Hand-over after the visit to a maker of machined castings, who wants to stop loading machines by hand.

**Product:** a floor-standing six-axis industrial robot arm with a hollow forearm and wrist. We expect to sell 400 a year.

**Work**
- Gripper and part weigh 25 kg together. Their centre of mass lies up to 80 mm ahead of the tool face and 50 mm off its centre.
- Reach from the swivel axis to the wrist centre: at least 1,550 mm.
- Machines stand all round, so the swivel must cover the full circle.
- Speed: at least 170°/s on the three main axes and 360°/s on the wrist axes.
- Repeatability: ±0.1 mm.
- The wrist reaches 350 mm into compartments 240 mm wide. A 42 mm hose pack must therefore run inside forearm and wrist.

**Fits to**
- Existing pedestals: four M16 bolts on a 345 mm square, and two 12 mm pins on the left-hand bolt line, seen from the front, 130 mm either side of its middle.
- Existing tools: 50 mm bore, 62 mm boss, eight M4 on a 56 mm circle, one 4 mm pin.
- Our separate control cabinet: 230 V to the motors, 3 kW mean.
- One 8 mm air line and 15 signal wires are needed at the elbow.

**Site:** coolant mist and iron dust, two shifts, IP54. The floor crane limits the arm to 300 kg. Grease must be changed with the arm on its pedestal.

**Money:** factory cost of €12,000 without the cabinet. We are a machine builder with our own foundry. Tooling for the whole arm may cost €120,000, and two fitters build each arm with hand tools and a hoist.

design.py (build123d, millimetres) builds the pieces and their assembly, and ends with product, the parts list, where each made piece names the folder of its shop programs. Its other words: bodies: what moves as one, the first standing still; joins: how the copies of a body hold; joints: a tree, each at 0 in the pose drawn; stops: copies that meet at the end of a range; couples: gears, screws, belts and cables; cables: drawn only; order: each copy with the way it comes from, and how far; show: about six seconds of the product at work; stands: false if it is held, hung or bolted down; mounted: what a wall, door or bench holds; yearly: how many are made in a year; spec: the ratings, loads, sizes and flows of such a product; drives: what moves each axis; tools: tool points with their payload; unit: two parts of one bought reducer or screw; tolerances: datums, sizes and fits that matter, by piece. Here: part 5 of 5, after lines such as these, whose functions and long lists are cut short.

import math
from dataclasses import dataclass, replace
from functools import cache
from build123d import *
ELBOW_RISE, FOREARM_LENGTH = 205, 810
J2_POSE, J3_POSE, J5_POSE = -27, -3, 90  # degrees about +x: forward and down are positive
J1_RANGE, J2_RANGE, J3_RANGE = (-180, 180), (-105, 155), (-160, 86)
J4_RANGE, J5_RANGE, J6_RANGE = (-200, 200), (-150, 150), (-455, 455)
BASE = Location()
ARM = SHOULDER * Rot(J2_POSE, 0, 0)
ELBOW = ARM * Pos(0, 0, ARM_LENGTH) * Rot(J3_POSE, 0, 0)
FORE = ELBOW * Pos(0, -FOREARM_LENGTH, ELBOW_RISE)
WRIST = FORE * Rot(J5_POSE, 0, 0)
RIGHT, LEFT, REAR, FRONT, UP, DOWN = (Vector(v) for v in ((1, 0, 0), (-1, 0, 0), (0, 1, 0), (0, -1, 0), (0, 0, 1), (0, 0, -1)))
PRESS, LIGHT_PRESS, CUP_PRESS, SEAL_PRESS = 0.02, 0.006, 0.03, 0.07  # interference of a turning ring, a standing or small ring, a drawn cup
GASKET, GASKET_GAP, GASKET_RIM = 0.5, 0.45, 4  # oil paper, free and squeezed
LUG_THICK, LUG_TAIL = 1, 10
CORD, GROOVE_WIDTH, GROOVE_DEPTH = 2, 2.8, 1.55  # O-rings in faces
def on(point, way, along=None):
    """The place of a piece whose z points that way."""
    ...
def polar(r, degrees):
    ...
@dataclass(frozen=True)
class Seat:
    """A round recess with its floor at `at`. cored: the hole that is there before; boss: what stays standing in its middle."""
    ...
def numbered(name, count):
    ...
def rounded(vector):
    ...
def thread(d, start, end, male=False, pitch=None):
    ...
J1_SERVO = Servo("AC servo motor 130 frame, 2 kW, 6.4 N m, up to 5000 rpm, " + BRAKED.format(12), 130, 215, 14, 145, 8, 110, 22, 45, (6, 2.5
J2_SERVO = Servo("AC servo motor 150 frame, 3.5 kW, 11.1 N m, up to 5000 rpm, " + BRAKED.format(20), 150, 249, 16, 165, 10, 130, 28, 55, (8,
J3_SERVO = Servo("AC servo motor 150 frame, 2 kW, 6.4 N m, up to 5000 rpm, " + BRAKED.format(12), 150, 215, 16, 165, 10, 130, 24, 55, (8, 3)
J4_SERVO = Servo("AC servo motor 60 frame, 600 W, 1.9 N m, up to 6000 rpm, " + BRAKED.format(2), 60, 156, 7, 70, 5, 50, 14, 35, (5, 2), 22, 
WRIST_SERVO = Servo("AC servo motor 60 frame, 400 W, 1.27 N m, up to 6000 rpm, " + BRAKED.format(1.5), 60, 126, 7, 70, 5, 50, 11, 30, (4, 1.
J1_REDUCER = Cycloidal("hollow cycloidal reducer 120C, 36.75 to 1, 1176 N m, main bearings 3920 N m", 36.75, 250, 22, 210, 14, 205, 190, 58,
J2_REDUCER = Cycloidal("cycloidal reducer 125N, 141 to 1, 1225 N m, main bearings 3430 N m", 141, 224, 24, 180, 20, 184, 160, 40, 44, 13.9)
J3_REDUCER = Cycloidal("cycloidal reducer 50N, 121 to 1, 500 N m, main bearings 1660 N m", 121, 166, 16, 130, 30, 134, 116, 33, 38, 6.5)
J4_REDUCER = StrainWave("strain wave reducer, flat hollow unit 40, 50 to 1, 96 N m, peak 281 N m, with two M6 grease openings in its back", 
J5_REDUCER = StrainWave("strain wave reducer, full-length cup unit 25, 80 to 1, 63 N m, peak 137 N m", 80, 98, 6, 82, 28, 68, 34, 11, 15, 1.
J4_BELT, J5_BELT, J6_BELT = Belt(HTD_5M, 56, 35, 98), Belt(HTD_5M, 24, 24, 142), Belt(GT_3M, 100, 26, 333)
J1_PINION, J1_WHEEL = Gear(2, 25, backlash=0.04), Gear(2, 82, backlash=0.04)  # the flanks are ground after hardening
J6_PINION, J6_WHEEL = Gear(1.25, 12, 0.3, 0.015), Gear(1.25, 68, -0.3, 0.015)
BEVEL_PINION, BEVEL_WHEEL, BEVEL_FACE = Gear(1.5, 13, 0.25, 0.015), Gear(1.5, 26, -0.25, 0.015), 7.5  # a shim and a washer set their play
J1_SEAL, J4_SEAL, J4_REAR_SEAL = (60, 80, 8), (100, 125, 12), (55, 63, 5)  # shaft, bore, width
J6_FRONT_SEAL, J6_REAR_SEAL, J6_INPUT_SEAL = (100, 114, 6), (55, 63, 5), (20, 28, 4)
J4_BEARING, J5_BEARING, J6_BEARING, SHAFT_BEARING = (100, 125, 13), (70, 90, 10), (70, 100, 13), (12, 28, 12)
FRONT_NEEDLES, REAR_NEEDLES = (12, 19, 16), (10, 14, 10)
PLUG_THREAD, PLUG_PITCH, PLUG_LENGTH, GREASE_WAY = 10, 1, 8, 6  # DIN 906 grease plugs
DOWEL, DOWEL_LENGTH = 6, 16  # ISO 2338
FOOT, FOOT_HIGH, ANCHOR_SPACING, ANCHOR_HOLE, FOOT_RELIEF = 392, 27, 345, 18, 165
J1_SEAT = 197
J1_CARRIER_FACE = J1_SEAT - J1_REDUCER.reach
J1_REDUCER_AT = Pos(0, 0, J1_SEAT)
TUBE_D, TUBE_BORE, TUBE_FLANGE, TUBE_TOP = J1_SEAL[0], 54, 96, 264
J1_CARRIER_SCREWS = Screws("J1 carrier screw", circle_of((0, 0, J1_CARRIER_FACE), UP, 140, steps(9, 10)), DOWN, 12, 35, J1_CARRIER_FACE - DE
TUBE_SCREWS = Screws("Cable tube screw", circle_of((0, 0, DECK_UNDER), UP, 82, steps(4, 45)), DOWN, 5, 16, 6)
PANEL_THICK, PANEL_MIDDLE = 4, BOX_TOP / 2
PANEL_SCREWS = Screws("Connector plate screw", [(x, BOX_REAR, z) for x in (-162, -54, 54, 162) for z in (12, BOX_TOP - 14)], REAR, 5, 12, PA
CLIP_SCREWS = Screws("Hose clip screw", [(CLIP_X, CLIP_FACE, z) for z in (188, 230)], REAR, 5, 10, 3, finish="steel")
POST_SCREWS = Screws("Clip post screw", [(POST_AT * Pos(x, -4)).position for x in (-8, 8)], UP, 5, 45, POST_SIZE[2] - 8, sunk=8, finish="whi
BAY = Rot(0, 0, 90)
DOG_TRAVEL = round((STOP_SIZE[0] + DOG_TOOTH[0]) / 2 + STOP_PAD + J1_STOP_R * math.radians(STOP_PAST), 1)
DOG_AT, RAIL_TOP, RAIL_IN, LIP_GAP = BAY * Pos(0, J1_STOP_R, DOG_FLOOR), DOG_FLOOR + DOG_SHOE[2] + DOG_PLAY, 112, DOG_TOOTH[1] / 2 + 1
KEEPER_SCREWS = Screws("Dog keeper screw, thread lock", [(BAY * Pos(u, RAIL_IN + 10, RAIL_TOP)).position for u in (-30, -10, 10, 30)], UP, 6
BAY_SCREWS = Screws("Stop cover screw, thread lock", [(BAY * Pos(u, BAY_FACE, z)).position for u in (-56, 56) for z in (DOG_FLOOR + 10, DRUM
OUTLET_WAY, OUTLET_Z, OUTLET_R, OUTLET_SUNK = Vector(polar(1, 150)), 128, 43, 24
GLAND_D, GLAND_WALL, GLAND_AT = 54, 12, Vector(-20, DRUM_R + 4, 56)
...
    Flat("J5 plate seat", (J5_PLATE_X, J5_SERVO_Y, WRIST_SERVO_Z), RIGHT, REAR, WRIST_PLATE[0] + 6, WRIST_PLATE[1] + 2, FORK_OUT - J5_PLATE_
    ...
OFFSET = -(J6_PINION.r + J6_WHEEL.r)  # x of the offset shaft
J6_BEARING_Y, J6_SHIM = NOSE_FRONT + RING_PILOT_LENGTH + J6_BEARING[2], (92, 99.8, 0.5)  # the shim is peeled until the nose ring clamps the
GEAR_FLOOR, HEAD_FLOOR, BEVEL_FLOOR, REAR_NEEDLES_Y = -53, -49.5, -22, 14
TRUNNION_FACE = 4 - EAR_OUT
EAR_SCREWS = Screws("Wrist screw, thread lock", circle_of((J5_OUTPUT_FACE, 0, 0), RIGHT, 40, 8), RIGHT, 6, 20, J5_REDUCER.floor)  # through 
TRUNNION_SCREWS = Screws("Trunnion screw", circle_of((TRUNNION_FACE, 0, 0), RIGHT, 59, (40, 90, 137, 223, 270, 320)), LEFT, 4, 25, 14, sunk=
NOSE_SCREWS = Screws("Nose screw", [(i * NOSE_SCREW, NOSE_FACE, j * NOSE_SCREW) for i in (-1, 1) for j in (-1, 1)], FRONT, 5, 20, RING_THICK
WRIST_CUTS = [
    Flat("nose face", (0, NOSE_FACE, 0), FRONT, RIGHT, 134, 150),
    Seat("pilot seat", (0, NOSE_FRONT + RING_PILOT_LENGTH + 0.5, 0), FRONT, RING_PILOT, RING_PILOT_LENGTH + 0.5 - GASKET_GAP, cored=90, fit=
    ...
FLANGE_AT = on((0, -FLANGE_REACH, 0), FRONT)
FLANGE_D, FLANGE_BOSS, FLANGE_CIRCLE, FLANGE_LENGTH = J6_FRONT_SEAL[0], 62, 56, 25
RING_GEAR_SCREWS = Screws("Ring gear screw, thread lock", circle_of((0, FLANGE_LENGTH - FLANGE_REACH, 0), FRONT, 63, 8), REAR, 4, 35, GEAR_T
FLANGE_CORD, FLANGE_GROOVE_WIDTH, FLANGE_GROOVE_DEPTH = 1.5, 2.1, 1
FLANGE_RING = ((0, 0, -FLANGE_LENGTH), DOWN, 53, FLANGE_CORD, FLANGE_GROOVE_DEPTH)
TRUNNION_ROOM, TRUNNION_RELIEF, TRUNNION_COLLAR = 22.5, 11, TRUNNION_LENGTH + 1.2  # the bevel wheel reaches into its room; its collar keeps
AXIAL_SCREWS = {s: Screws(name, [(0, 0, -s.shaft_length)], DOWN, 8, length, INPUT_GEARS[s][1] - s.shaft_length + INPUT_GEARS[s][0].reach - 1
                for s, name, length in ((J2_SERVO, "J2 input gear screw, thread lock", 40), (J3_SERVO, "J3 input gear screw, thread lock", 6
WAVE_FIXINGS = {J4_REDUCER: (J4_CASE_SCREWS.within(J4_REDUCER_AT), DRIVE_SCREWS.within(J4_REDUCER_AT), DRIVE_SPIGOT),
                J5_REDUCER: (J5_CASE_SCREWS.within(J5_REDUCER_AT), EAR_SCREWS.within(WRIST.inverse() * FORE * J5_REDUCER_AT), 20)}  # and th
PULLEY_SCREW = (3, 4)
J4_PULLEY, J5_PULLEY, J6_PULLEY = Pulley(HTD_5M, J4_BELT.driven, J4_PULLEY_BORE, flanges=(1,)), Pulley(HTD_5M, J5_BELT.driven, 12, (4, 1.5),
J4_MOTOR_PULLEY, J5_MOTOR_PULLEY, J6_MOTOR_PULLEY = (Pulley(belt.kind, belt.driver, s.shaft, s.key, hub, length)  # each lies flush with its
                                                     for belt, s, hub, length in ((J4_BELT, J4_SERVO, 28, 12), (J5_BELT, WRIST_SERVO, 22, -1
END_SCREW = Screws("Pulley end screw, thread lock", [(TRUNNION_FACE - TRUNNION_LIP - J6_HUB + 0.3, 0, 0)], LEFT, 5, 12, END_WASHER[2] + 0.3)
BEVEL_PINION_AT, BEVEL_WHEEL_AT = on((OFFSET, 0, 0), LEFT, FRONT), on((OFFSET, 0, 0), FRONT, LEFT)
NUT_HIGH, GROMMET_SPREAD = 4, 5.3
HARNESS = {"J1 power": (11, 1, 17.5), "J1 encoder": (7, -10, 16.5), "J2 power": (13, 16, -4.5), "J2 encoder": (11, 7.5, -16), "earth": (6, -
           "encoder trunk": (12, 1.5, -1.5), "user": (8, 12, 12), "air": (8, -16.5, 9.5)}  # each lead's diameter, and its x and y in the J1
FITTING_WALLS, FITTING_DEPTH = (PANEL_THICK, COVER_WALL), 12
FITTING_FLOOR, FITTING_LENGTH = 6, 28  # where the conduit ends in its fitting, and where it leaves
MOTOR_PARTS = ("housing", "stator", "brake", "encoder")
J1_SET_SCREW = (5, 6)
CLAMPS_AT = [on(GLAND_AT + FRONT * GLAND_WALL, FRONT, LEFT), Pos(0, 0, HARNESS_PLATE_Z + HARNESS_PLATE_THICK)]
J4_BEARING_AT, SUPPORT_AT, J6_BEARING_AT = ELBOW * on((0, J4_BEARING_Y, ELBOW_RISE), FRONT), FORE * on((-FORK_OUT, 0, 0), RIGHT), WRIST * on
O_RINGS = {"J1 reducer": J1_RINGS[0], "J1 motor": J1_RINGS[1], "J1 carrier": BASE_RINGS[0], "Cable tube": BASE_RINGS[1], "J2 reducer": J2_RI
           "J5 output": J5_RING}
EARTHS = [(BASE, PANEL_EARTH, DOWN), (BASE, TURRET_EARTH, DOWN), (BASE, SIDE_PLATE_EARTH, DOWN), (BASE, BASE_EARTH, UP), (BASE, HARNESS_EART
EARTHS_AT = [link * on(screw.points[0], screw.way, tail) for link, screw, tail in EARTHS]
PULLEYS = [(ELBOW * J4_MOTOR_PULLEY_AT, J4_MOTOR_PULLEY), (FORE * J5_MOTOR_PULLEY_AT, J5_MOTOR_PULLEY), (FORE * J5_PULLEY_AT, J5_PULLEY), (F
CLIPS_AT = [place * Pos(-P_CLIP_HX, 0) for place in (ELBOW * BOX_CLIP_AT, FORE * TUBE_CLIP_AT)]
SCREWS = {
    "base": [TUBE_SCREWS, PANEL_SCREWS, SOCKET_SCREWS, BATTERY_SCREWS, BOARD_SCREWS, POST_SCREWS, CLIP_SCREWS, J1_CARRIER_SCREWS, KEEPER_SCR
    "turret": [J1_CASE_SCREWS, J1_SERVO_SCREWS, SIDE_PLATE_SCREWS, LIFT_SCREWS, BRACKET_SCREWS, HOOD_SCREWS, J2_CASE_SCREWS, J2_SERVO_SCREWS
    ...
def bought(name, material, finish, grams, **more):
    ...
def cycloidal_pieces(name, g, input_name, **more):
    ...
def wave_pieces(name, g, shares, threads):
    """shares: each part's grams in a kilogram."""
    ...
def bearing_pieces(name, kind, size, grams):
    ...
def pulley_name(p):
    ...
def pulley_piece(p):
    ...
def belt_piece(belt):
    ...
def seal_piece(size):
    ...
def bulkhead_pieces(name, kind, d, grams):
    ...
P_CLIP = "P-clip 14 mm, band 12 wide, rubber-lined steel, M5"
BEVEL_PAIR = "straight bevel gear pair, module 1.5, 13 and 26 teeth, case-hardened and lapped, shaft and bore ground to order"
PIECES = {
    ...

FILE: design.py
    **cycloidal_pieces("J2", J2_REDUCER, "J2 input gear"), **cycloidal_pieces("J3", J3_REDUCER, "J3 input gear"),
    **wave_pieces("J4", J4_REDUCER, {"reducer housing": 450, "output bearing": 30, "reducer output": 230, "wave generator": 290},
                  {"reducer output": WAVE_FIXINGS[J4_REDUCER][1].threads(), "wave generator": J4_PULLEY_SCREWS.within(J4_REDUCER_AT).threads(),
                   "reducer housing": [thread(J4_GREASE_SCREW[0], p, p + UP * (J4_REDUCER.flange - 2)) for p in J4_GREASE_HOLES.points]}),
    **wave_pieces("J5", J5_REDUCER, {"reducer housing": 330, "output bearing": 30, "reducer output": 300, "wave generator": 220, "input cover": 120}, {}),
    **bearing_pieces("J4 bearing", "deep groove ball bearing 61820-2RS C3, {} x {} x {}, 18.3 kN", J4_BEARING, 310),
    **bearing_pieces("Support bearing", "deep groove ball bearing 61814-2RS C3, {} x {} x {}, 12.4 kN", J5_BEARING, 135),
    **bearing_pieces("J6 bearing", "crossed roller bearing {} x {} x {}, one-piece rings, 20.1 kN", J6_BEARING, 350),
    **bearing_pieces("Pinion bearing", "double-row angular contact ball bearing 3001-2RS, {} x {} x {}, 6.2 kN", SHAFT_BEARING, 32),
    "Front needle bearing": bought("needle roller bearing NK 12/16, 12 x 19 x 16, 9 kN", "bearing steel", "steel", 16),
    "Needle bearing": bought("drawn cup needle roller bearing HK1010, 10 x 14 x 10, 4.4 kN", "bearing steel", "steel", 4.1),
    "Thrust washer": bought("thrust washer 12 x 19.5 x 1, bronze, in steps of 0.02", "phosphor bronze", "brass", 1.6),
    "Pinion shim": bought("shim ring DIN 988 12 x 18, 0.3 or as measured", "steel", "steel", 0.3), "J6 bearing shim": bought("peelable shim ring 92 x 99.8 x 0.5", "steel", "steel", 4.6),
    "J4 pulley": pulley_piece(J4_PULLEY), "J4 motor pulley": pulley_piece(J4_MOTOR_PULLEY), "J5 pulley": pulley_piece(J5_PULLEY), "J5 motor pulley": pulley_piece(J5_MOTOR_PULLEY),
    "J6 pulley": bought(pulley_name(J6_PULLEY) + " with two flats, webbed, hub ground for a lip seal", "steel", "blackened steel", 290),
    "Pulley end washer": bought("washer ISO 7093 5.3 x 15 x 1.2, 300 HV", "steel", "zinc steel", 1.5), END_SCREW.name: {"bought": f"ISO7380 M{END_SCREW.size}x{END_SCREW.length}", "finish": END_SCREW.finish},
    "J6 motor pulley": pulley_piece(J6_MOTOR_PULLEY), "J4 belt": belt_piece(J4_BELT), "J5 belt": belt_piece(J5_BELT), "J6 belt": belt_piece(J6_BELT),
    "Bevel pinion": bought(BEVEL_PAIR, "hardened steel", "steel", 31, threads=END_SCREW.within(BEVEL_PINION_AT).threads()), "Bevel wheel": bought(BEVEL_PAIR, "hardened steel", "steel", 44),
    "Bevel wheel pin": bought("slotted spring pin ISO 8752 3 x 20, heavy duty, 6.32 kN", "spring steel", "oiled spring steel", 0.7, flexible=True),
    "J1 lip seal": seal_piece(J1_SEAL), "J4 lip seal": seal_piece(J4_SEAL), "J4 rear lip seal": seal_piece(J4_REAR_SEAL),
    "J6 front lip seal": seal_piece(J6_FRONT_SEAL), "J6 rear lip seal": seal_piece(J6_REAR_SEAL), "J6 input lip seal": seal_piece(J6_INPUT_SEAL),
    **{name + " O-ring": {"bought": f"ORING {seal[2]}x{CORD}"} for name, seal in O_RINGS.items()}, "O-ring": {"bought": f"ORING {J2_RINGS[1][2]}x{CORD}"},
    "Flange O-ring": {"bought": f"ORING {FLANGE_RING[2]}x{FLANGE_CORD}"},
    **{name: {"bought": "ISO4026 M{}x{}".format(*size)} for name, size in (("J1 pinion set screw, thread lock", J1_SET_SCREW), ("Pulley set screw, thread lock", PULLEY_SCREW),
                                                                   ("J4 grease screw, thread lock", J4_GREASE_SCREW))},
    "Dowel": {"bought": f"ISO2338 {DOWEL}x{DOWEL_LENGTH}"}, "Standoff": {"bought": f"STANDOFF M3x{BOARD_STANDOFF + SHEET}"},
    "Grease plug": bought("taper screw plug DIN 906 M10 x 1", "steel", "zinc steel", 4, threads=[thread(PLUG_THREAD, (0, 0, 0), (0, 0, -PLUG_LENGTH), True, PLUG_PITCH)]),
    "Power socket": bought("modular rectangular connector size 24B, keyed: 4 poles 70 A, 6 poles 40 A, 20 poles 16 A, and earth", "aluminium", "grey paint", 380),
    "Encoder socket": bought("rectangular connector size 10B, keyed, 42 poles 10 A and screen", "aluminium", "grey paint", 190),
    **bulkhead_pieces("User socket", "round panel socket M20, 17 poles, 2 A", USER_SOCKET, 32), **bulkhead_pieces("Air fitting", "push-in bulkhead fitting M16 for 8 mm hose", AIR_FITTING, 22),
    "Hose clip": bought("hose clip 20", "PA6", "dark grey plastic", 5), "Conduit sleeve": bought("slit clamp sleeve for corrugated conduit NW 36", "rubber", "black rubber", 7),
    "Conduit fitting": bought("straight fitting M40 x 1.5 for corrugated conduit NW 36, with locking ring and sealing washer", "PA6", "black plastic", 28,
                              threads=[thread(FITTING_THREAD, (0, 0, 0), (0, 0, 1 - HOOD_FRONT), True, FITTING_PITCH)]),
    "P-clip band": bought(P_CLIP, "zinc steel", "zinc steel", 6.3), "P-clip liner": bought(P_CLIP, "rubber", "black rubber", 1.5, flexible=True),
    **{name + " grommet": bought(f"slit grommet 25 x 6, for leads of {leads}", "rubber", "black rubber", 4) for name, leads in (("J3", "11 and 9"), ("J4", "9 and 9"))},
    "Earth lug": bought("ring terminal M4 for 6 mm2", "copper", "zinc steel", 0.6), "Earth lock washer": bought("toothed lock washer DIN 6798 A 4.3", "spring steel", "zinc steel", 0.15),
    "Earth terminal washer": bought("toothed lock washer DIN 6798 A 6.4", "spring steel", "zinc steel", 0.4),
    "Harness clamp": bought("slit multiple cable gland insert for a 54 bore, nine leads of 6 to 16", "rubber", "black rubber", 30),
    "Lead bush": bought("slit cable bush for a 14 bore, two leads of 5", "rubber", "black rubber", 4),
    "Access plug": bought("blanking grommet 16 x 6", "rubber", "white rubber", 1.2),
}


def one(*names):
    return [name + "-1" for name in names]


def motor(name, copy=1, rotor=False):
    return [f"{name} motor {part}-{copy}" for part in MOTOR_PARTS + ("rotor",) * rotor]


def cycloidal(name, input_name):
    return [*one(f"{name} reducer case", f"{name} reducer carrier", input_name), *numbered(f"{name} main bearing", 2)]


def wave(name):
    return one(f"{name} reducer housing", f"{name} output bearing", f"{name} reducer output", f"{name} wave generator")


def rings(name):
    return one(f"{name} outer ring", f"{name} inner ring")


def p_clip(copy):
    return [f"P-clip {part}-{copy}" for part in ("band", "liner")]


def earthed(*copies):
    return [f"Earth {part}-{k}" for part in ("lock washer", "lug") for k in copies]


BODIES = {
    "base": one("Base", "J1 reducer carrier"),
    "turret": [*one("Turret", "J1 reducer case", "J1 reducer O-ring", "J1 motor O-ring", "J1 lip seal", "Conduit fitting", "Side plate", "Lifting bracket", "Cable bracket", "Hood lid", "J2 reducer case",
                    "J2 reducer O-ring", "O-ring"), *numbered("J1 main bearing", 2), *numbered("J2 main bearing", 2), *motor("J1"), *motor("J2"),
               *numbered("Grease plug", 3), *earthed(2, 3, 5, 6), "Harness plate-1", "Harness clamp-2", "Stop block-3", "Stop pad-5", "Stop pad-6"],
    "J1 dog": one("Stop dog"),
    "lower arm": [*one("Lower arm", "J2 reducer carrier", "J3 reducer carrier", "Conduit guard", "J2 carrier O-ring", "J3 carrier O-ring"), *numbered("Core plug", 2), *numbered("Stop block", 2),
                  *numbered("Stop pad", 4), "Dowel-2", "Dowel-3", "Grease plug-4", "Grease plug-5"],
    "elbow": [*one("Elbow housing", "J3 reducer case", "Cable box cover", "Round cover", "J4 reducer housing", "J4 output bearing", "J4 belt", "J4 motor plate", "Motor guard", "Belt case cover", "J4 rear lip seal",
                   "J4 bearing outer ring", "J4 lip seal", "J3 grommet", "J4 grommet", "Guard buffer", "Cable box gasket", "Round cover gasket", "Belt case gasket", "J4 plate gasket", "Conduit sleeve"), *p_clip(1),
              *numbered("J3 main bearing", 2), *motor("J3"), *motor("J4"), "O-ring-2", "O-ring-3", "User socket-2", "User socket nut-2", "Air fitting-2", "Air fitting nut-2", "Grease plug-6", *earthed(7),
              *numbered("J4 grease screw, thread lock", 2)],
    "forearm": [*one("Forearm", "J4 reducer output", "Drive tube", "J4 bearing inner ring", "Access plug", "Near cover", "Far cover", "J5 belt", "J6 belt", "J5 reducer housing", "J5 output bearing", "J5 input cover",
                     "Support bearing outer ring", "Near cover gasket", "Far cover gasket", "J4 liner"), *numbered("Wrist motor plate", 2), *numbered("Lead bush", 2), *motor("Wrist"), *motor("Wrist", 2),
                *numbered("Cone washer", len(ROOT_SCREWS.points)), "Dowel-4", *p_clip(2)],
    "wrist": [*one("Wrist body", "J5 reducer output", "Trunnion", "Support bearing inner ring", "J6 bearing outer ring", "J6 rear lip seal", "J6 front lip seal", "Nose ring", "Nose gasket", "J6 bearing shim",
                   "Pinion bearing outer ring", "J6 input lip seal", "Front needle bearing", "Needle bearing", "J5 output O-ring"), *numbered("Thrust washer", 2), "Grease plug-7", "Grease plug-8"],
    "flange": one("Tool flange", "Ring gear", "J6 bearing inner ring", "Flange O-ring"),
    "J1 input": one("J1 input sleeve", "Centre gear"), "J1 rotor": one("J1 motor rotor", "J1 pinion", "J1 pinion set screw, thread lock"),
    "J2 rotor": one("J2 motor rotor", "J2 input gear"), "J3 rotor": one("J3 motor rotor", "J3 input gear"),
    "J4 input": one("J4 wave generator", "J4 pulley"), "J4 rotor": one("J4 motor rotor", "J4 motor pulley", "Pulley set screw, thread lock"),
    "J5 input": [*one("J5 wave generator", "J5 pulley"), "Pulley set screw, thread lock-3"], "J5 rotor": [*one("Wrist motor rotor", "J5 motor pulley"), "Pulley set screw, thread lock-2"],
    "J6 offset shaft": one("Offset shaft", "Bevel wheel", "Bevel wheel pin"),
    "J6 input": one("Bevel pinion", "Pinion shim", "J6 pulley", "Pinion bearing inner ring", "Pulley end washer", END_SCREW.name),
    "J6 rotor": ["Wrist motor rotor-2", "J6 motor pulley-1", "Pulley set screw, thread lock-4"],
}


def toward(link, way):
    return rounded((link * Pos(way)).position - link.position)


def hinge(name, on_body, body, place, limits=None, pose=0, way=UP):
    joint = {"name": name, "type": "hinge", "on": on_body, "moves": body, "at": rounded(place.position), "axis": toward(place, way)}
    return {**joint, "range": [end - pose for end in limits]} if limits else joint


def put(names, link=BASE, way=None, travel=0):
    step = {"put": [names] if isinstance(names, str) else names}
    return step if way is None else {**step, "from": toward(link, way), "travel": travel}


def fasten(screws, link, beside=0):
    return put(screws.names, link, screws.way, screws.length + screws.sunk + beside + 3)


def group(name, *steps):
    return {"group": name, "steps": list(steps)}


def wound(belt):
    """An endless belt isn't wound: it is hooked over the motor's pulley, slid onto the open side of the driven one, and tensioned by the motor's plate"""
    return {"put": [belt], "in_place": "wound"}


def earth(k):
    link, screw, _ = EARTHS[k]
    return [put(f"Earth lock washer-{k + 1}", link, screw.way, 10), put(f"Earth lug-{k + 1}", link, screw.way, 10), fasten(screw, link)]


def wrist_drive(name, copy, way, screw, screws, plate_screws):
    """A wrist motor gets its plate and its pulley on the bench, and goes in from its side."""
    return [group(f"{name} drive", put(motor("Wrist", copy, True)), put(f"Wrist motor plate-{copy}", FORE, way, 40), fasten(screws, FORE, WRIST_SERVO.length), put(f"{name} motor pulley-1", FORE, way, 40),
                  put(f"Pulley set screw, thread lock-{screw}", PULLEYS[screw - 1][0], RIGHT, 20)), put(f"@{name} drive", FORE, way, 170), wound(f"{name} belt-1"), fasten(plate_screws, FORE)]


# The J2 and J3 input gears are sold with their reducers and are listed with them; a fitter screws each to its motor's shaft first
# The leads, the grease, and the liquid sealant under the flanges of the trunnion, the J5 reducer and its input cover go in along the way, and have no step of their own
ORDER = [
    group("pedestal", put("Base-1"), put("Dowel-1", BASE, UP, 80), put("Clip post-1", BASE, UP, 20), fasten(POST_SCREWS, BASE), put("J1 carrier O-ring-1", BASE, UP, 80),
          put("Cable tube O-ring-1", BASE, DOWN, 140), put("Cable tube-1", BASE, DOWN, 280), fasten(TUBE_SCREWS, BASE), put("Harness clamp-1", BASE, FRONT, 30), *earth(3),
          put("Dog keeper-1", BASE, UP, 50), fasten(KEEPER_SCREWS, BASE), put("Grease plug-9", BASE, OUTLET_WAY, 40),
          put("Earth terminal washer-1", BASE, UP, 10), fasten(TERMINAL_SCREW, BASE)), put("@pedestal"),
    group("swivel", put("Turret-1"), put("J1 lip seal-1", BASE, DOWN, 70), put("J1 reducer O-ring-1", BASE, DOWN, 20),
          group("J1 stop", put("Stop block-3"), put("Stop pad-5", J1_STOP_SEATS[0], LEFT, 20), put("Stop pad-6", J1_STOP_SEATS[0], RIGHT, 20)), put("@J1 stop", BASE, DOWN, 30), fasten(J1_STOP_SCREWS, BASE),
          group("J1 gearing", put(cycloidal("J1", "J1 input sleeve")), put("Centre gear-1", BASE, UP, 30), fasten(J1_WHEEL_SCREWS, BASE)), put("@J1 gearing", BASE, DOWN, 60), fasten(J1_CASE_SCREWS, BASE)),
    put("@swivel", BASE, UP, 140), fasten(J1_CARRIER_SCREWS, BASE), put("Stop dog-1", BASE, LEFT, 70), put("Stop cover-1", BASE, LEFT, 40), fasten(BAY_SCREWS, BASE),
    put(numbered("Grease plug", 3), BASE, UP, 200), put("Conduit fitting-1", BASE, FRONT, 20), put("J1 motor O-ring-1", BASE, UP, 200),
    put("J1 liner-1", BASE, UP, 250), put("Harness plate-1", BASE, UP, 200), fasten(HARNESS_SCREWS, BASE), put("Harness clamp-2", BASE, UP, 200), *earth(4),
    group("J1 drive", put(motor("J1", rotor=True)), put("J1 pinion-1", BASE, DOWN, 50), put("J1 pinion set screw, thread lock-1", J1_PINION_AT, RIGHT, 20)), put("@J1 drive", BASE, UP, 260), fasten(J1_SERVO_SCREWS, BASE),
    put("Cable bracket-1", BASE, UP, 200), fasten(BRACKET_SCREWS, BASE), put("Lifting bracket-1", BASE, UP, 200), fasten(LIFT_SCREWS, BASE),
    *earth(1), group("side plate", put("Side plate-1"), *earth(2)), put("@side plate", BASE, RIGHT, 30), fasten(SIDE_PLATE_SCREWS, BASE), put("Hood lid-1", BASE, UP, 30), fasten(HOOD_SCREWS, BASE),
    put("J2 reducer O-ring-1", BASE, LEFT, 50), put(cycloidal("J2", "J2 input gear"), BASE, LEFT, 90), fasten(J2_CASE_SCREWS, BASE),
    put("O-ring-1", BASE, RIGHT, 30), group("J2 drive", put(motor("J2", rotor=True)), *earth(5)), put("@J2 drive", BASE, RIGHT, 80), fasten(J2_SERVO_SCREWS, BASE), fasten(AXIAL_SCREWS[J2_SERVO], J2_SERVO_AT),
    group("arm", put("Lower arm-1"), put(["Dowel-2", "Dowel-3"], ARM, RIGHT, 30), put([*numbered("Core plug", 2), *one("J2 carrier O-ring", "J3 carrier O-ring")], ARM, RIGHT, 30),
          put(numbered("Stop block", 2), ARM, RIGHT, 30), fasten(STOP_SCREWS, ARM), fasten(SWITCH_SCREWS, ARM), put(["Stop pad-1", "Stop pad-3"], ARM, FRONT, 20), put(["Stop pad-2", "Stop pad-4"], ARM, REAR, 20)),
    put("@arm", ARM, LEFT, 80), fasten(J2_CARRIER_SCREWS, ARM),
    group("elbow", put("Elbow housing-1"), put("O-ring-2", ELBOW, LEFT, 20), put(cycloidal("J3", "J3 input gear"), ELBOW, LEFT, 110), fasten(J3_CASE_SCREWS, ELBOW),
          put("O-ring-3", ELBOW, RIGHT, 30), put(motor("J3", rotor=True), ELBOW, RIGHT, 80), fasten(J3_SERVO_SCREWS, ELBOW), fasten(AXIAL_SCREWS[J3_SERVO], ELBOW * J3_SERVO_AT),
          put([*one("J3 grommet", "J4 grommet"), "Grease plug-6"], ELBOW, REAR, 14), *earth(6)),
    put("@elbow", ELBOW, RIGHT, 70), fasten(J3_CARRIER_SCREWS, ARM), put(["Grease plug-4", "Grease plug-5"], ARM, LEFT, 60),
    put(wave("J4"), ELBOW, REAR, 100), fasten(J4_CASE_SCREWS, ELBOW, 50), put(numbered("J4 grease screw, thread lock", 2), ELBOW, REAR, 60),
    group("drive tube", put("Drive tube-1"), put("J4 liner-1", ELBOW, REAR, 25), put("Dowel-4", ELBOW, FRONT, 15)), put("@drive tube", ELBOW, FRONT, 260), fasten(DRIVE_SCREWS, ELBOW),
    put(numbered("Lead bush", 2), ELBOW, FRONT, 40), put(p_clip(2), ELBOW, LEFT, 140), fasten(TUBE_CLIP_SCREW, FORE), put(p_clip(1), ELBOW, LEFT, 80), fasten(BOX_CLIP_SCREW, ELBOW),
    put(rings("J4 bearing"), ELBOW, FRONT, 45), put("J4 lip seal-1", ELBOW, FRONT, 30), put("J4 pulley-1", ELBOW, REAR, 30), fasten(J4_PULLEY_SCREWS, ELBOW),
    group("J4 drive", put(motor("J4", rotor=True)), put("J4 motor plate-1", ELBOW, REAR, 40), fasten(J4_SERVO_SCREWS, ELBOW, J4_SERVO.length), put("J4 motor pulley-1", ELBOW, REAR, 40),
          put("Pulley set screw, thread lock-1", PULLEYS[0][0], RIGHT, 20)),
    put("J4 plate gasket-1", ELBOW, FRONT, 20), put("@J4 drive", ELBOW, FRONT, 80), wound("J4 belt-1"), fasten(J4_PLATE_SCREWS, ELBOW),
    group("guard", put("Motor guard-1"), put("Guard buffer-1", ELBOW, LEFT, 80)), put("@guard", ELBOW, RIGHT, 100), fasten(MOTOR_GUARD_SCREWS, ELBOW),
    put("Belt case gasket-1", ELBOW, REAR, 20), group("belt case cover", put("Belt case cover-1"), put("J4 rear lip seal-1", ELBOW, REAR, 10)),
    put("@belt case cover", ELBOW, REAR, 20), fasten(CASE_SCREWS, ELBOW),
    put("Forearm-1", FORE, FRONT, 30), put(numbered("Cone washer", len(ROOT_SCREWS.points)), FORE, FRONT, 260), fasten(ROOT_SCREWS, FORE), put("Access plug-1", FORE, FRONT, 20),
    group("wrist", put("Wrist body-1"), put("Needle bearing-1", WRIST, FRONT, 120), put("Front needle bearing-1", WRIST, FRONT, 60),
          put("J6 rear lip seal-1", WRIST, FRONT, 55), put("J5 output O-ring-1", WRIST, RIGHT, 30), put("Grease plug-7", WRIST, DOWN, 20), put("Grease plug-8", WRIST, UP, 20)),
    put("@wrist", FORE, FRONT, 160), put(one("J5 reducer housing", "J5 output bearing", "J5 reducer output"), FORE, RIGHT, 50), fasten(EAR_SCREWS, WRIST, 25),
    put(one("J5 wave generator", "J5 input cover"), FORE, RIGHT, 30), fasten(J5_CASE_SCREWS, FORE),
    put("Thrust washer-2", WRIST, LEFT, 50), put("Bevel wheel-1", WRIST, LEFT, 60),
    group("offset shaft", put("Offset shaft-1"), put("Thrust washer-1", WRIST, REAR, 90)), put("@offset shaft", WRIST, FRONT, 120), put("Bevel wheel pin-1", WRIST, LEFT, 45),
    put("J6 bearing shim-1", WRIST, FRONT, 25), put("Nose gasket-1", WRIST, FRONT, 10),
    group("flange", put("Nose ring-1"), put("J6 front lip seal-1", WRIST, FRONT, 15), put("Tool flange-1", WRIST, FRONT, 30), put(rings("J6 bearing"), WRIST, REAR, 20),
          put("Flange O-ring-1", WRIST, REAR, 20), put("Ring gear-1", WRIST, REAR, 15), fasten(RING_GEAR_SCREWS, WRIST)),
    put("@flange", WRIST, FRONT, 55), fasten(NOSE_SCREWS, WRIST),
    group("trunnion", put("Trunnion-1"), put(rings("Pinion bearing"), WRIST, RIGHT, 30), put(rings("Support bearing"), WRIST, RIGHT, 20), put("Pinion shim-1", WRIST, RIGHT, 20),
          put("Bevel pinion-1", WRIST, RIGHT, 40), put("J6 input lip seal-1", WRIST, LEFT, 15)),
    put("@trunnion", WRIST, LEFT, 40), fasten(TRUNNION_SCREWS, WRIST),
    put("J5 pulley-1", FORE, RIGHT, 20), put("Pulley set screw, thread lock-3", PULLEYS[2][0], RIGHT, 22), put("J6 pulley-1", FORE, LEFT, 20), put("Pulley end washer-1", FORE, LEFT, 10), fasten(END_SCREW, FORE),
    *wrist_drive("J5", 1, RIGHT, 2, J5_SERVO_SCREWS, J5_PLATE_SCREWS), *wrist_drive("J6", 2, LEFT, 4, J6_SERVO_SCREWS, J6_PLATE_SCREWS),
    put("Near cover gasket-1", FORE, RIGHT, 40), put("Near cover-1", FORE, RIGHT, 40), fasten(NEAR_SCREWS, FORE),
    put("Far cover gasket-1", FORE, LEFT, 40), put("Far cover-1", FORE, LEFT, 40), fasten(FAR_SCREWS, FORE),

    put("Conduit guard-1", ARM, LEFT, 30), fasten(GUARD_SCREWS, ARM), put("Round cover gasket-1", ELBOW, RIGHT, 20), put("Round cover-1", ELBOW, RIGHT, 20), fasten(PORT_SCREWS, ELBOW),
    put("Conduit sleeve-1", ELBOW, LEFT, 40), put("Cable box gasket-1", ELBOW, LEFT, 30),
    group("cable box cover", put("Cable box cover-1"), put(["User socket-2", "Air fitting-2"], ELBOW, LEFT, 20), put(["User socket nut-2", "Air fitting nut-2"], ELBOW, RIGHT, 20)),
    put("@cable box cover", ELBOW, LEFT, 30), fasten(CABLE_BOX_SCREWS, ELBOW), fasten(CLAMP_SCREWS, ELBOW),
    group("connector plate", put("Connector plate-1"), put(one("Power socket", "Encoder socket", "User socket", "Air fitting"), BASE, REAR, 25), fasten(SOCKET_SCREWS, BASE),
          put(one("User socket nut", "Air fitting nut"), BASE, FRONT, 20), *earth(0)),
    put("Connector plate gasket-1", BASE, REAR, 10), put("@connector plate", BASE, REAR, 30), fasten(PANEL_SCREWS, BASE),
    group("battery", put("Battery cover-1"), put(numbered("Standoff", 4), BASE, REAR, 15), put("Battery board-1", BASE, FRONT, 15), fasten(BOARD_SCREWS, BASE)),
    put("Battery cover gasket-1", BASE, REAR, 10), put("@battery", BASE, REAR, 50), fasten(BATTERY_SCREWS, BASE), put(numbered("Hose clip", 2), BASE, REAR, 30), fasten(CLIP_SCREWS, BASE),
]
PRESSED = [("Dowel-1", "Base-1"), ("Dowel-2", "Lower arm-1"), ("Dowel-3", "Lower arm-1"), ("J1 lip seal-1", "Turret-1"), ("J4 lip seal-1", "Elbow housing-1"), ("J6 rear lip seal-1", "Wrist body-1"),
           ("J6 front lip seal-1", "Nose ring-1"), ("J4 bearing outer ring-1", "Elbow housing-1"), ("J4 bearing inner ring-1", "Drive tube-1"), ("Support bearing outer ring-1", "Forearm-1"),
           ("Support bearing inner ring-1", "Trunnion-1"), ("Pinion bearing outer ring-1", "Trunnion-1"), ("Pinion bearing inner ring-1", "Bevel pinion-1"), ("Harness clamp-1", "Base-1"),
           ("Harness clamp-2", "Harness plate-1"), ("J1 liner-1", "Cable tube-1"), ("Front needle bearing-1", "Wrist body-1"), ("Needle bearing-1", "Wrist body-1"),
           ("Dowel-4", "Drive tube-1"), ("J4 liner-1", "Drive tube-1"), ("J4 rear lip seal-1", "Belt case cover-1"), ("J6 input lip seal-1", "Trunnion-1"), ("J6 pulley-1", "Bevel pinion-1"),
           ("Bevel wheel-1", "Offset shaft-1"), ("Bevel wheel pin-1", "Offset shaft-1"), *((name, "Battery cover-1") for name in numbered("Standoff", 4)), *((name, "Drive tube-1") for name in numbered("Lead bush", 2))]
GLUED = [*((pad, f"Stop block-{k // 2 + 1}") for k, pad in enumerate(numbered("Stop pad", 6))), *((plug, "Lower arm-1") for plug in numbered("Core plug", 2)), ("Guard buffer-1", "Motor guard-1")]
SNAPPED = [("J3 grommet-1", "Elbow housing-1"), ("J4 grommet-1", "Elbow housing-1"), ("Access plug-1", "Forearm-1")]

# ---------------------------------------------------------------- cable ways
FRAMES = {"base": BASE, "turret": BASE, "lower arm": ARM, "elbow": ELBOW, "forearm": FORE}


def via(body, *points, frame=None):
    """Points that a body holds, each (x, y, z) or (x, y, z, direction), in that body's frame."""
    frame = frame or FRAMES[body]
    return [(body, (frame * Pos(*p[:3])).position, Vector(toward(frame, Vector(p[3]))) if len(p) > 3 else None) for p in points]


def cable(d, *legs, finish="black rubber"):
    points = [p for leg in legs for p in leg]
    ways = [way or (points[k + 1][1] - p).normalized() + (p - points[k - 1][1]).normalized() for k, (_, p, way) in enumerate(points)]
    return {"d": d, "finish": finish, "through": [[body, rounded(p), rounded(way.normalized())] for (body, p, _), way in zip(points, ways)]}


# Between its two clamps the harness twists over 730, most of it in a slack loop under the deck: 250 degrees a metre. The loop's middle line: x, y, z and heading
LOOP = [(GLAND_AT.X, GLAND_AT.Y - GLAND_WALL - 3, GLAND_AT.Z, 270), (5, 124, 52, 320), (84, 58, 48, 320), (120, -20, 48, 270), (120, -62, 48, 270), (60, -122, 48, 180), (0, -62, 48, 90)]


def riser(name, start, *legs, **more):
    """From the connector box through the gland, round the loop, and up the J1 tube into the turret's clamp."""
    d, u, v = HARNESS[name]
    loop = [(x + u * math.sin(math.radians(h)), y - u * math.cos(math.radians(h)), z - v, (*polar(1, h), 0)) for x, y, z, h in LOOP]
    return cable(d, via("base", start, (GLAND_AT.X - u, GLAND_AT.Y + 1, GLAND_AT.Z - v, FRONT), *loop, (u, v, J1_LINER_FOOT, UP)),
                 via("turret", (u, v, TUBE_TOP + 2, UP), (u, v, CLAMPS_AT[1].position.Z + 3, UP)), *legs, **more)


def pin(main_socket, x, z=0):
    return main_socket[0] + x, PANEL_FACE - 14, main_socket[1] + z, FRONT


def to_conduit(name, lift, x, z):
    """From the turret's clamp, round the J1 motor and through the tray to its place in the conduit's fitting."""
    _, u, v = HARNESS[name]
    return via("turret", (u + 46, v + 16, 352 + lift / 2), (82, 92, 282 + lift), (58, 152, 247 + lift), (-10, 196, 256 + lift), (-110, 176, 254 + lift), (-188, 106, 260 + lift),
               *((*(CONDUIT_START + Vector(x, y, z)), FRONT) for y in (HOOD_FRONT, -FITTING_FLOOR - 1)))


def socket(place, s, k, end=0):
    """A point on a motor's power (0) or encoder (1) socket: its middle, or one of its ends."""
    middle, _, length = s.sockets[k]
    return tuple((place * Pos(middle + REAR * end * length / 2)).position)


def lug(k, way):
    return (*(EARTHS[k][0].inverse() * EARTHS_AT[k] * Pos(LUG_TAIL - 1, 0, 2 * LUG_THICK)).position, way)


def from_conduit(u, v):
    return via("elbow", (*(CLAMP_AT * Pos(u, -45, v)).position, toward(CLAMP_AT, FRONT)))


def to_grommet(k, u, v):
    """From the cable box down the neck and out."""
    x, y, z = GROMMETS[k]
    return from_conduit(8 + u, v) + via("elbow", (-116, -266 + u, 180 + v), (-44, -252 + u, 172 + v), (x / 2 - 6 + u, -214, 108 + v), (x + u, y - 12, z + v, REAR), (x + u, y + 2, z + v, REAR))


# J4's range winds the coil's 2 3/4 turns down to a radius of 41 and out to 61, clear of the drive tube and the barrel
COIL_R, COIL_QUARTERS, COIL_Y = 49, 11, -212
GUARD_START, GUARD_END = ((ELBOW.inverse() * place * Pos(0, 0, P_CLIP_LOOP)).position for place in CLIPS_AT)


def spring_guard():
    """Up from its clip in the cable box, over the drive tube, and round it to the clip there."""
    rise = (GUARD_END.Y - COIL_Y) / COIL_QUARTERS
    turns = [(polar(COIL_R, 90 - 90 * n), COIL_Y + n * rise, polar(COIL_R * math.pi / 2, -90 * n)) for n in range(COIL_QUARTERS)]
    coil = [(u, y, ELBOW_RISE + v, (du, rise, dv)) for (u, v), y, (du, dv) in turns]
    return cable(SPRING_GUARD, via("elbow", *((*(GUARD_START + UP * z), UP) for z in (-10, 7)), (-58, COIL_Y - 1, ELBOW_RISE + COIL_R, RIGHT), *coil[:6]),
                 via("forearm", *coil[6:], *((*(GUARD_END + UP * z), UP) for z in (-5, 8)), frame=ELBOW), finish="steel")


def wrist_lead(copy, k):
    """From the conduit into the spring guard; and from its end through a bush, and in a loop that lets the motor be plugged outside the hump."""
    (x, _, high), end, servo_y = LEAD_WAYS[copy], socket((J5_SERVO_AT, J6_SERVO_AT)[copy], WRIST_SERVO, k), (J5_SERVO_Y, J6_SERVO_Y)[copy]
    x, lane, place = x + LEAD_SPREAD * (2 * k - 1), end[0] + (12, -12)[copy], Vector(5 * k - 2.5, 5 * copy - 2.5, 0)
    over = [(-24 + 3 * k, -275, ELBOW_RISE + 36 - 4 * k), (x - 16, -283, ELBOW_RISE + 44 - 5 * k)] * copy
    return [cable(5, from_conduit(6 + x / 4, 6 + 4 * k), via("elbow", (*(GUARD_START + place + DOWN * 9), UP))),
            cable(5, via("forearm", (*(GUARD_END + place + UP * 7), UP), *over, (x, -307, ELBOW_RISE + high, FRONT), frame=ELBOW),
                  via("forearm", (x, ROOT_Y - ROOT_THICK, high, FRONT), (x, 434, 54, UP), ((x + lane) / 2, 434, 84, UP), (lane, 414, 103, FRONT), (lane, servo_y - 50, 103, FRONT),
                      (lane, servo_y - 71, 82, DOWN), ((lane + end[0]) / 2, servo_y - 53, 56, REAR), (end[0], servo_y - 35, 76, UP), (end[0], end[1] - 11, end[2], REAR)))]


# Rails, all from the cabinet, whose two-channel stop circuit cuts the drives and drops the brakes:
#   motor phases, 230 V from a 310 V link, one driver an axis, which trips on overload, by the power socket: J2 54 A peak on 70 A poles, J1 and J3 33 A on 40 A poles, J4 12 A, J5 and J6 9 A on 16 A poles
#   brakes, 24 V, 4 A in all, four outputs (J1, J2, J3, and one for J4 to J6) on eight 16 A poles, a pair in each motor's power lead
#   earth, from the power socket to the connector plate, the base (which has the site's terminal), the turret, the side plate and the J2 motor; the power trunk takes it to the elbow's lug,
#   and a core of each power lead to its motor; the wrist motors earth the forearm through their zinc-plated plates on its bare seats
#   encoders, 5 V, 0.6 A, one serial input an axis, by the encoder socket; 3.6 V from the battery board keeps their counts while the cabinet is off
#   the user's 17 cores of 2 A and one air line of 6 bar, from the base to the elbow's cable box
# J1 and J2 have their own power and encoder leads. The leads of J3 to J6 run as two trunks into the conduit, and part in the cable box.
# The leads are threaded with their crimped contacts alone, which then latch into the plugs.
EARTH_COLOURS = "yellow and green plastic"
CABLES = [
    riser("J1 power", pin(POWER_SOCKET, 4), via("turret", (20, 11, 334), (44, 6, 388), (*socket(J1_SERVO_AT, J1_SERVO, 0, -1), REAR))),
    riser("J1 encoder", pin(ENCODER_SOCKET, 22, -8), via("turret", (-2, 20, 330), (28, 14, 420), (*socket(J1_SERVO_AT, J1_SERVO, 1, -1), REAR))),
    riser("J2 power", pin(POWER_SOCKET, -24), via("turret", (60, 10, 334), (120, 68, 290), (164, 48, 262), (180, 0, 280), (161, -26, 386), (*socket(J2_SERVO_AT, J2_SERVO, 0, -1), (-0.2, -0.3, 1)))),
    riser("J2 encoder", pin(ENCODER_SOCKET, -4, 8), via("turret", (52, -4, 350), (108, 86, 284), (152, 76, 260), (178, 32, 290), (178, -14, 386), (*socket(J2_SERVO_AT, J2_SERVO, 1, -1), (0.1, -0.6, 1)))),
    riser("earth", (lug(3, UP)[0], lug(3, UP)[1] + 1, *lug(3, (-0.4, 0, 1))[2:]), via("turret", (40, -24, 318), (92, -20, 296), (*lug(4, (-1, 0, -1))[:2], DOME_TOP + 3, (-1, 0, -1)))),
    riser("power trunk", pin(POWER_SOCKET, 36), to_conduit("power trunk", -13, 0, -8)),
    riser("encoder trunk", pin(ENCODER_SOCKET, 10), to_conduit("encoder trunk", 1, -6, 6)),
    riser("user", (USER_SOCKET_X, PANEL_FACE - FITTING_DEPTH, FITTING_Z, FRONT), to_conduit("user", 11, 7, 4)),
    riser("air", (AIR_FITTING_X, PANEL_FACE - FITTING_DEPTH, FITTING_Z, FRONT), to_conduit("air", 19, 3, 12)),
    cable(6, via("turret", (*lug(4, UP)[:2], DOME_TOP + 3, (1, -0.5, 0.5)), (116, -42, 280), (142, -48, 320, UP), (142, -50, 420, UP), (126, lug(5, UP)[1] + 1, lug(5, UP)[2], (0, -0.5, 1)))),  # the J2 motor's earth
    cable(4, via("base", (BATTERY_X + BOARD_PLUG, BATTERY_FACE - 14, PANEL_MIDDLE, FRONT), (58, 268, PANEL_MIDDLE), (36, 246, PANEL_MIDDLE - 4, LEFT), (6, 270, 66), (*pin(ENCODER_SOCKET, 26, 10)[:3], REAR))),
    cable(CONDUIT, via("turret", (*(CONDUIT_START + FRONT * FITTING_FLOOR), FRONT), (*(CONDUIT_START + FRONT * FITTING_LENGTH), FRONT), (-209, -116, 327), (-211, -158, 450)),
          via("lower arm", (-219, 7, 106), (-207, GUARD_Y, GUARD_Z[0], UP), (-207, GUARD_Y, GUARD_Z[1], UP), (-242, 53, 603), (-226, 3, 730)),
          via("elbow", (*CLAMP_AT.position, toward(CLAMP_AT, FRONT)), (*(CLAMP_AT * Pos(0, -45, 0)).position, toward(CLAMP_AT, FRONT)))),
    cable(11, to_grommet(0, -GROMMET_SPREAD, 0), via("elbow", (-10, -40, 104), (50, 0, 122), (122, 24, 128), (156, 70, 92), (*socket(J3_SERVO_AT, J3_SERVO, 0, 1), DOWN))),
    cable(9, to_grommet(0, GROMMET_SPREAD, 0), via("elbow", (0, -44, 100), (96, 6, 136), (170, 26, 138), (208, 54, 92), (*socket(J3_SERVO_AT, J3_SERVO, 1, 1), DOWN))),
    *(cable(9, to_grommet(1, u, 0), via("elbow", (38 + u, -50 - u, 86), (98 + u, -88 - u, 110), (J4_SERVO_XZ[0] + 10 + u, -160, 162), (J4_SERVO_XZ[0] + u - 5, -203, 188),
                                        (J4_SERVO_XZ[0] + 2 * u - 10, -244, 194), (*socket(J4_SERVO_AT, J4_SERVO, k, -k), FRONT)))
      for k, u in enumerate((GROMMET_SPREAD, -GROMMET_SPREAD))),
    spring_guard(), *(length for copy in (0, 1) for k in (0, 1) for length in wrist_lead(copy, k)),
    *(cable(8, from_conduit(4, v), via("elbow", (-108, (y - 237) / 2, 190), (-126, y, z - 6), (CABLE_BOX_FACE - GASKET_GAP - CABLE_BOX_COVER + FITTING_DEPTH, y, z, LEFT)))
      for (y, z, _), v in zip(CABLE_BOX_FITTINGS, (-12, 14))),
    cable(3, via("base", pin(POWER_SOCKET, 52, -10), (4, 297, 94, RIGHT), lug(0, (0, 1, 0.6))), finish=EARTH_COLOURS),
    cable(3, via("base", lug(0, (0, -0.6, -1)), (22, 306, 72), lug(3, (0, -0.6, -1))), finish=EARTH_COLOURS),
    cable(3, from_conduit(-6, 12), via("elbow", (-128, -250, 200), lug(6, (0.5, 0, 1))), finish=EARTH_COLOURS),
    cable(3, via("turret", lug(1, (1, 0, -0.3)), (174, 221, 328), (185, 221, 300), (182, 222, 272), (179, 208, 254, FRONT), (183, 194, 270), (187, 190, 292), lug(2, (0.5, -0.3, 1))), finish=EARTH_COLOURS),
]


def held_close(cuts, *datums, close={}):
    """A casting's drawing: its datums, and each seat that locates a reducer, a motor, a bearing or a seal. close: what holds for the seats that are held closer."""
    seats = [cut for cut in cuts if isinstance(cut, Seat) and cut.fit and cut.name not in ("core plug seat", "J3 motor seat")]  # J3's motor and reducer share one bore
    return {"general": "ISO 2768-mK", "datums": [rounded(p) for p in datums],
            "features": [{"at": rounded(Vector(s.at) + s.way * 0.4 * s.depth), "d": s.d, "size": "H7", "position": 0.12, "ra": 1.6, **close.get(s.name, {})} for s in seats]}


def within(position, *seats, **more):
    return {seat: {"position": position, **more} for seat in seats}


COAXIAL = 0.03  # the seats of J2's reducer and motor, to each other; they are finished in one set-up
TOLERANCES = {
    "Base": held_close(BASE_CUTS, (150, 150, 0), (J1_REDUCER.carrier / 2, 0, J1_CARRIER_FACE + 1)),
    "Turret": held_close(TURRET_CUTS, (0, -112, J1_SEAT), (J1_REDUCER.pilot / 2, 0, J1_SEAT + 5),
                         close=within(0.06, "reducer seat", "J1 motor seat") | within(0.1, "J2 reducer seat", "J2 motor seat", coaxial=COAXIAL)),
    "Lower arm": held_close(ARM_CUTS, (J2_CARRIER_FACE, 40, 0), (J2_CARRIER_FACE + 1, J2_REDUCER.carrier / 2, 0)),
    "Elbow housing": held_close(ELBOW_CUTS, (0, J4_SEAT, ELBOW_RISE + 72), (J4_REDUCER.body / 2, J4_SEAT - 10, ELBOW_RISE),
                                close=within(0.07, "J4 reducer seat", "J4 bearing seat") | within(0.1, "J3 reducer seat")),
    "Forearm": held_close(FOREARM_CUTS, (FORK_OUT, 0, 50), (FORK_IN + 5, 0, J5_REDUCER.body / 2), close=within(0.05, "J5 reducer seat", "support bearing seat")),
    "Wrist body": held_close(WRIST_CUTS, (0, J6_BEARING_Y + J6_SHIM[2], 48), (J6_BEARING[1] / 2, J6_BEARING_Y - 5, 0),
                             close=within(0.05, *(cut.name for cut in WRIST_CUTS)) | within(0.02, "bearing seat", "front needle seat")),
}
TOLERANCES["Wrist body"]["features"].append({"at": [OFFSET, REAR_NEEDLES_Y + REAR_NEEDLES[2] / 2, 0], "d": REAR_NEEDLES[1] - CUP_PRESS, "size": "H6", "position": 0.025, "ra": 0.8})
J1_AT, J4_AT, J5_AT, J6_AT = J1_REDUCER_AT, ELBOW * J4_REDUCER_AT, FORE * on((FORK_IN, 0, 0), RIGHT), J6_BEARING_AT
product = {
    "name": "Six-axis industrial robot arm",
    "yearly": 400,
    "pieces": PIECES,
    "bodies": {body: names + [name for screws in SCREWS.get(body, ()) for name in screws.names] for body, names in BODIES.items()},
    "joins": [*([a, b, kind] for kind, pairs in (("press", PRESSED), ("glue", GLUED), ("snap", SNAPPED)) for a, b in pairs), ["Conduit sleeve-1", "Cable box cover-1", "clamp"]],
    # J1, J2 and J3 have padded stops one degree past each end. The wrist's ranges are the controller's alone
    "joints": [
        hinge("J1", "base", "turret", J1_AT, J1_RANGE), hinge("J2", "turret", "lower arm", J2_REDUCER_AT, J2_RANGE, J2_POSE), hinge("J3", "lower arm", "elbow", ELBOW * J3_REDUCER_AT, J3_RANGE, J3_POSE),
        hinge("J4", "elbow", "forearm", J4_AT, J4_RANGE), hinge("J5", "forearm", "wrist", J5_AT, J5_RANGE, J5_POSE), hinge("J6", "wrist", "flange", J6_AT, J6_RANGE),
        *(hinge(body, on_body, body, place) for body, on_body, place in (
            ("J1 input", "turret", J1_AT), ("J1 rotor", "turret", J1_SERVO_AT), ("J2 rotor", "turret", J2_SERVO_AT), ("J3 rotor", "elbow", ELBOW * J3_SERVO_AT),
            ("J4 input", "elbow", J4_AT), ("J4 rotor", "elbow", ELBOW * J4_SERVO_AT), ("J5 input", "forearm", J5_AT), ("J5 rotor", "forearm", FORE * on(J5_SERVO_AT.position, RIGHT)),
            ("J6 offset shaft", "wrist", WRIST * on((OFFSET, GEAR_FLOOR, 0), FRONT)), ("J6 input", "wrist", WRIST * on((TRUNNION_FACE - TRUNNION_RELIEF - SHAFT_BEARING[2] / 2, 0, 0), RIGHT)), ("J6 rotor", "forearm", FORE * J6_SERVO_AT))),
        # The dog lies free in its slot; from 165 degrees of J1 on, the turret's pad pushes it along
        {"name": "J1 dog", "type": "slide", "on": "base", "moves": "J1 dog", "at": rounded(DOG_AT.position), "axis": toward(BAY, RIGHT), "range": [-DOG_TRAVEL, DOG_TRAVEL]},
    ],
    "stops": [{"joint": "J1 dog", "at": way * DOG_TRAVEL, "between": one("Stop dog", "Base")} for way in (-1, 1)],
    "couples": [
        {"follows": "J1 input", "drive": "J1", "ratio": -J1_REDUCER.ratio, "between": one("J1 input sleeve", "J1 reducer carrier"), "unit": True},
        {"follows": "J1 rotor", "drive": "J1 input", "ratio": -J1_WHEEL.teeth / J1_PINION.teeth, "between": one("J1 pinion", "Centre gear")},
        {"follows": "J2 rotor", "drive": "J2", "ratio": J2_REDUCER.ratio, "between": one("J2 input gear", "J2 reducer carrier"), "unit": True},
        {"follows": "J3 rotor", "drive": "J3", "ratio": -J3_REDUCER.ratio, "between": one("J3 input gear", "J3 reducer carrier"), "unit": True},
        {"follows": "J4 input", "drive": "J4", "ratio": -J4_REDUCER.ratio, "between": one("J4 wave generator", "J4 reducer output"), "unit": True},
        {"follows": "J4 rotor", "drive": "J4 input", "between": one("J4 motor pulley", "J4 pulley"), "belt": "J4 belt-1"},
        {"follows": "J5 input", "drive": "J5", "ratio": -J5_REDUCER.ratio, "between": one("J5 wave generator", "J5 reducer output"), "unit": True},
        {"follows": "J5 rotor", "drive": "J5 input", "between": one("J5 motor pulley", "J5 pulley"), "belt": "J5 belt-1"},
        {"follows": "J6 offset shaft", "drive": "J6", "ratio": -J6_WHEEL.teeth / J6_PINION.teeth, "between": one("Offset shaft", "Ring gear")},
        {"follows": "J6 input", "drive": "J6 offset shaft", "ratio": BEVEL_WHEEL.teeth / BEVEL_PINION.teeth, "between": one("Bevel pinion", "Bevel wheel")},
        # The J6 belt also runs, one to one, when J5 bends; this couple counts only the flange's share
        {"follows": "J6 rotor", "drive": "J6 input", "between": one("J6 motor pulley", "J6 pulley"), "belt": "J6 belt-1"},
    ],
    # Rated torque is at most the motor's, times the ratio, times 0.7 to 0.85; the peak at most three times that; neither is over the gearing's own
    "drives": [{"joint": joint, "by": [f"{name} motor stator-{copy}", f"{name} motor rotor-{copy}"], "rated": rated, "peak": peak, "speed": speed, "brake": True, **more}
               for joint, name, copy, rated, peak, speed, more in (("J1", "J1", 1, 610, 1800, 197, {}), ("J2", "J2", 1, 1225, 3000, 190, {}), ("J3", "J3", 1, 500, 1250, 210, {}),
                                                                   ("J4", "J4", 1, 75, 180, 410, {}), ("J5", "Wrist", 1, 63, 137, 410, {}), ("J6", "Wrist", 2, 45, 90, 620, {"with": "J5"}))],
    "tools": [{"on": "Tool flange-1", "at": rounded((WRIST * FLANGE_AT).position), "payload_kg": 25}],
    "cables": CABLES,
    "tolerances": TOLERANCES,
    "order": ORDER,
    "show": [{"move": {"J1": -70, "J2": 55, "J3": 5, "J5": -30, "J6": -230}, "seconds": 1.4},
             {"move": {"J2": 67, "J3": 13, "J5": -50}, "seconds": 0.6},
             {"move": {"J2": 40, "J3": -5, "J5": -5}, "seconds": 0.6},
             {"move": {"J1": 110, "J4": 90, "J5": -30, "J6": 230}, "seconds": 1.5},
             {"move": {"J2": 60, "J3": -25, "J5": -70}, "seconds": 0.6},
             {"move": {"J1": 0, "J2": 0, "J3": 0, "J4": 0, "J5": 0, "J6": 0}, "seconds": 1.4}],
    "stands": False,
    "mounted": ["Base-1"],
    "spec": {"grams": 268000,
             "volts": 230, "watts": 3000, "ip": 54, "mates": [["Tool flange-1", f"PCD {FLANGE_CIRCLE}"], ["Base-1", f"holes {ANCHOR_SPACING}"]]},
}
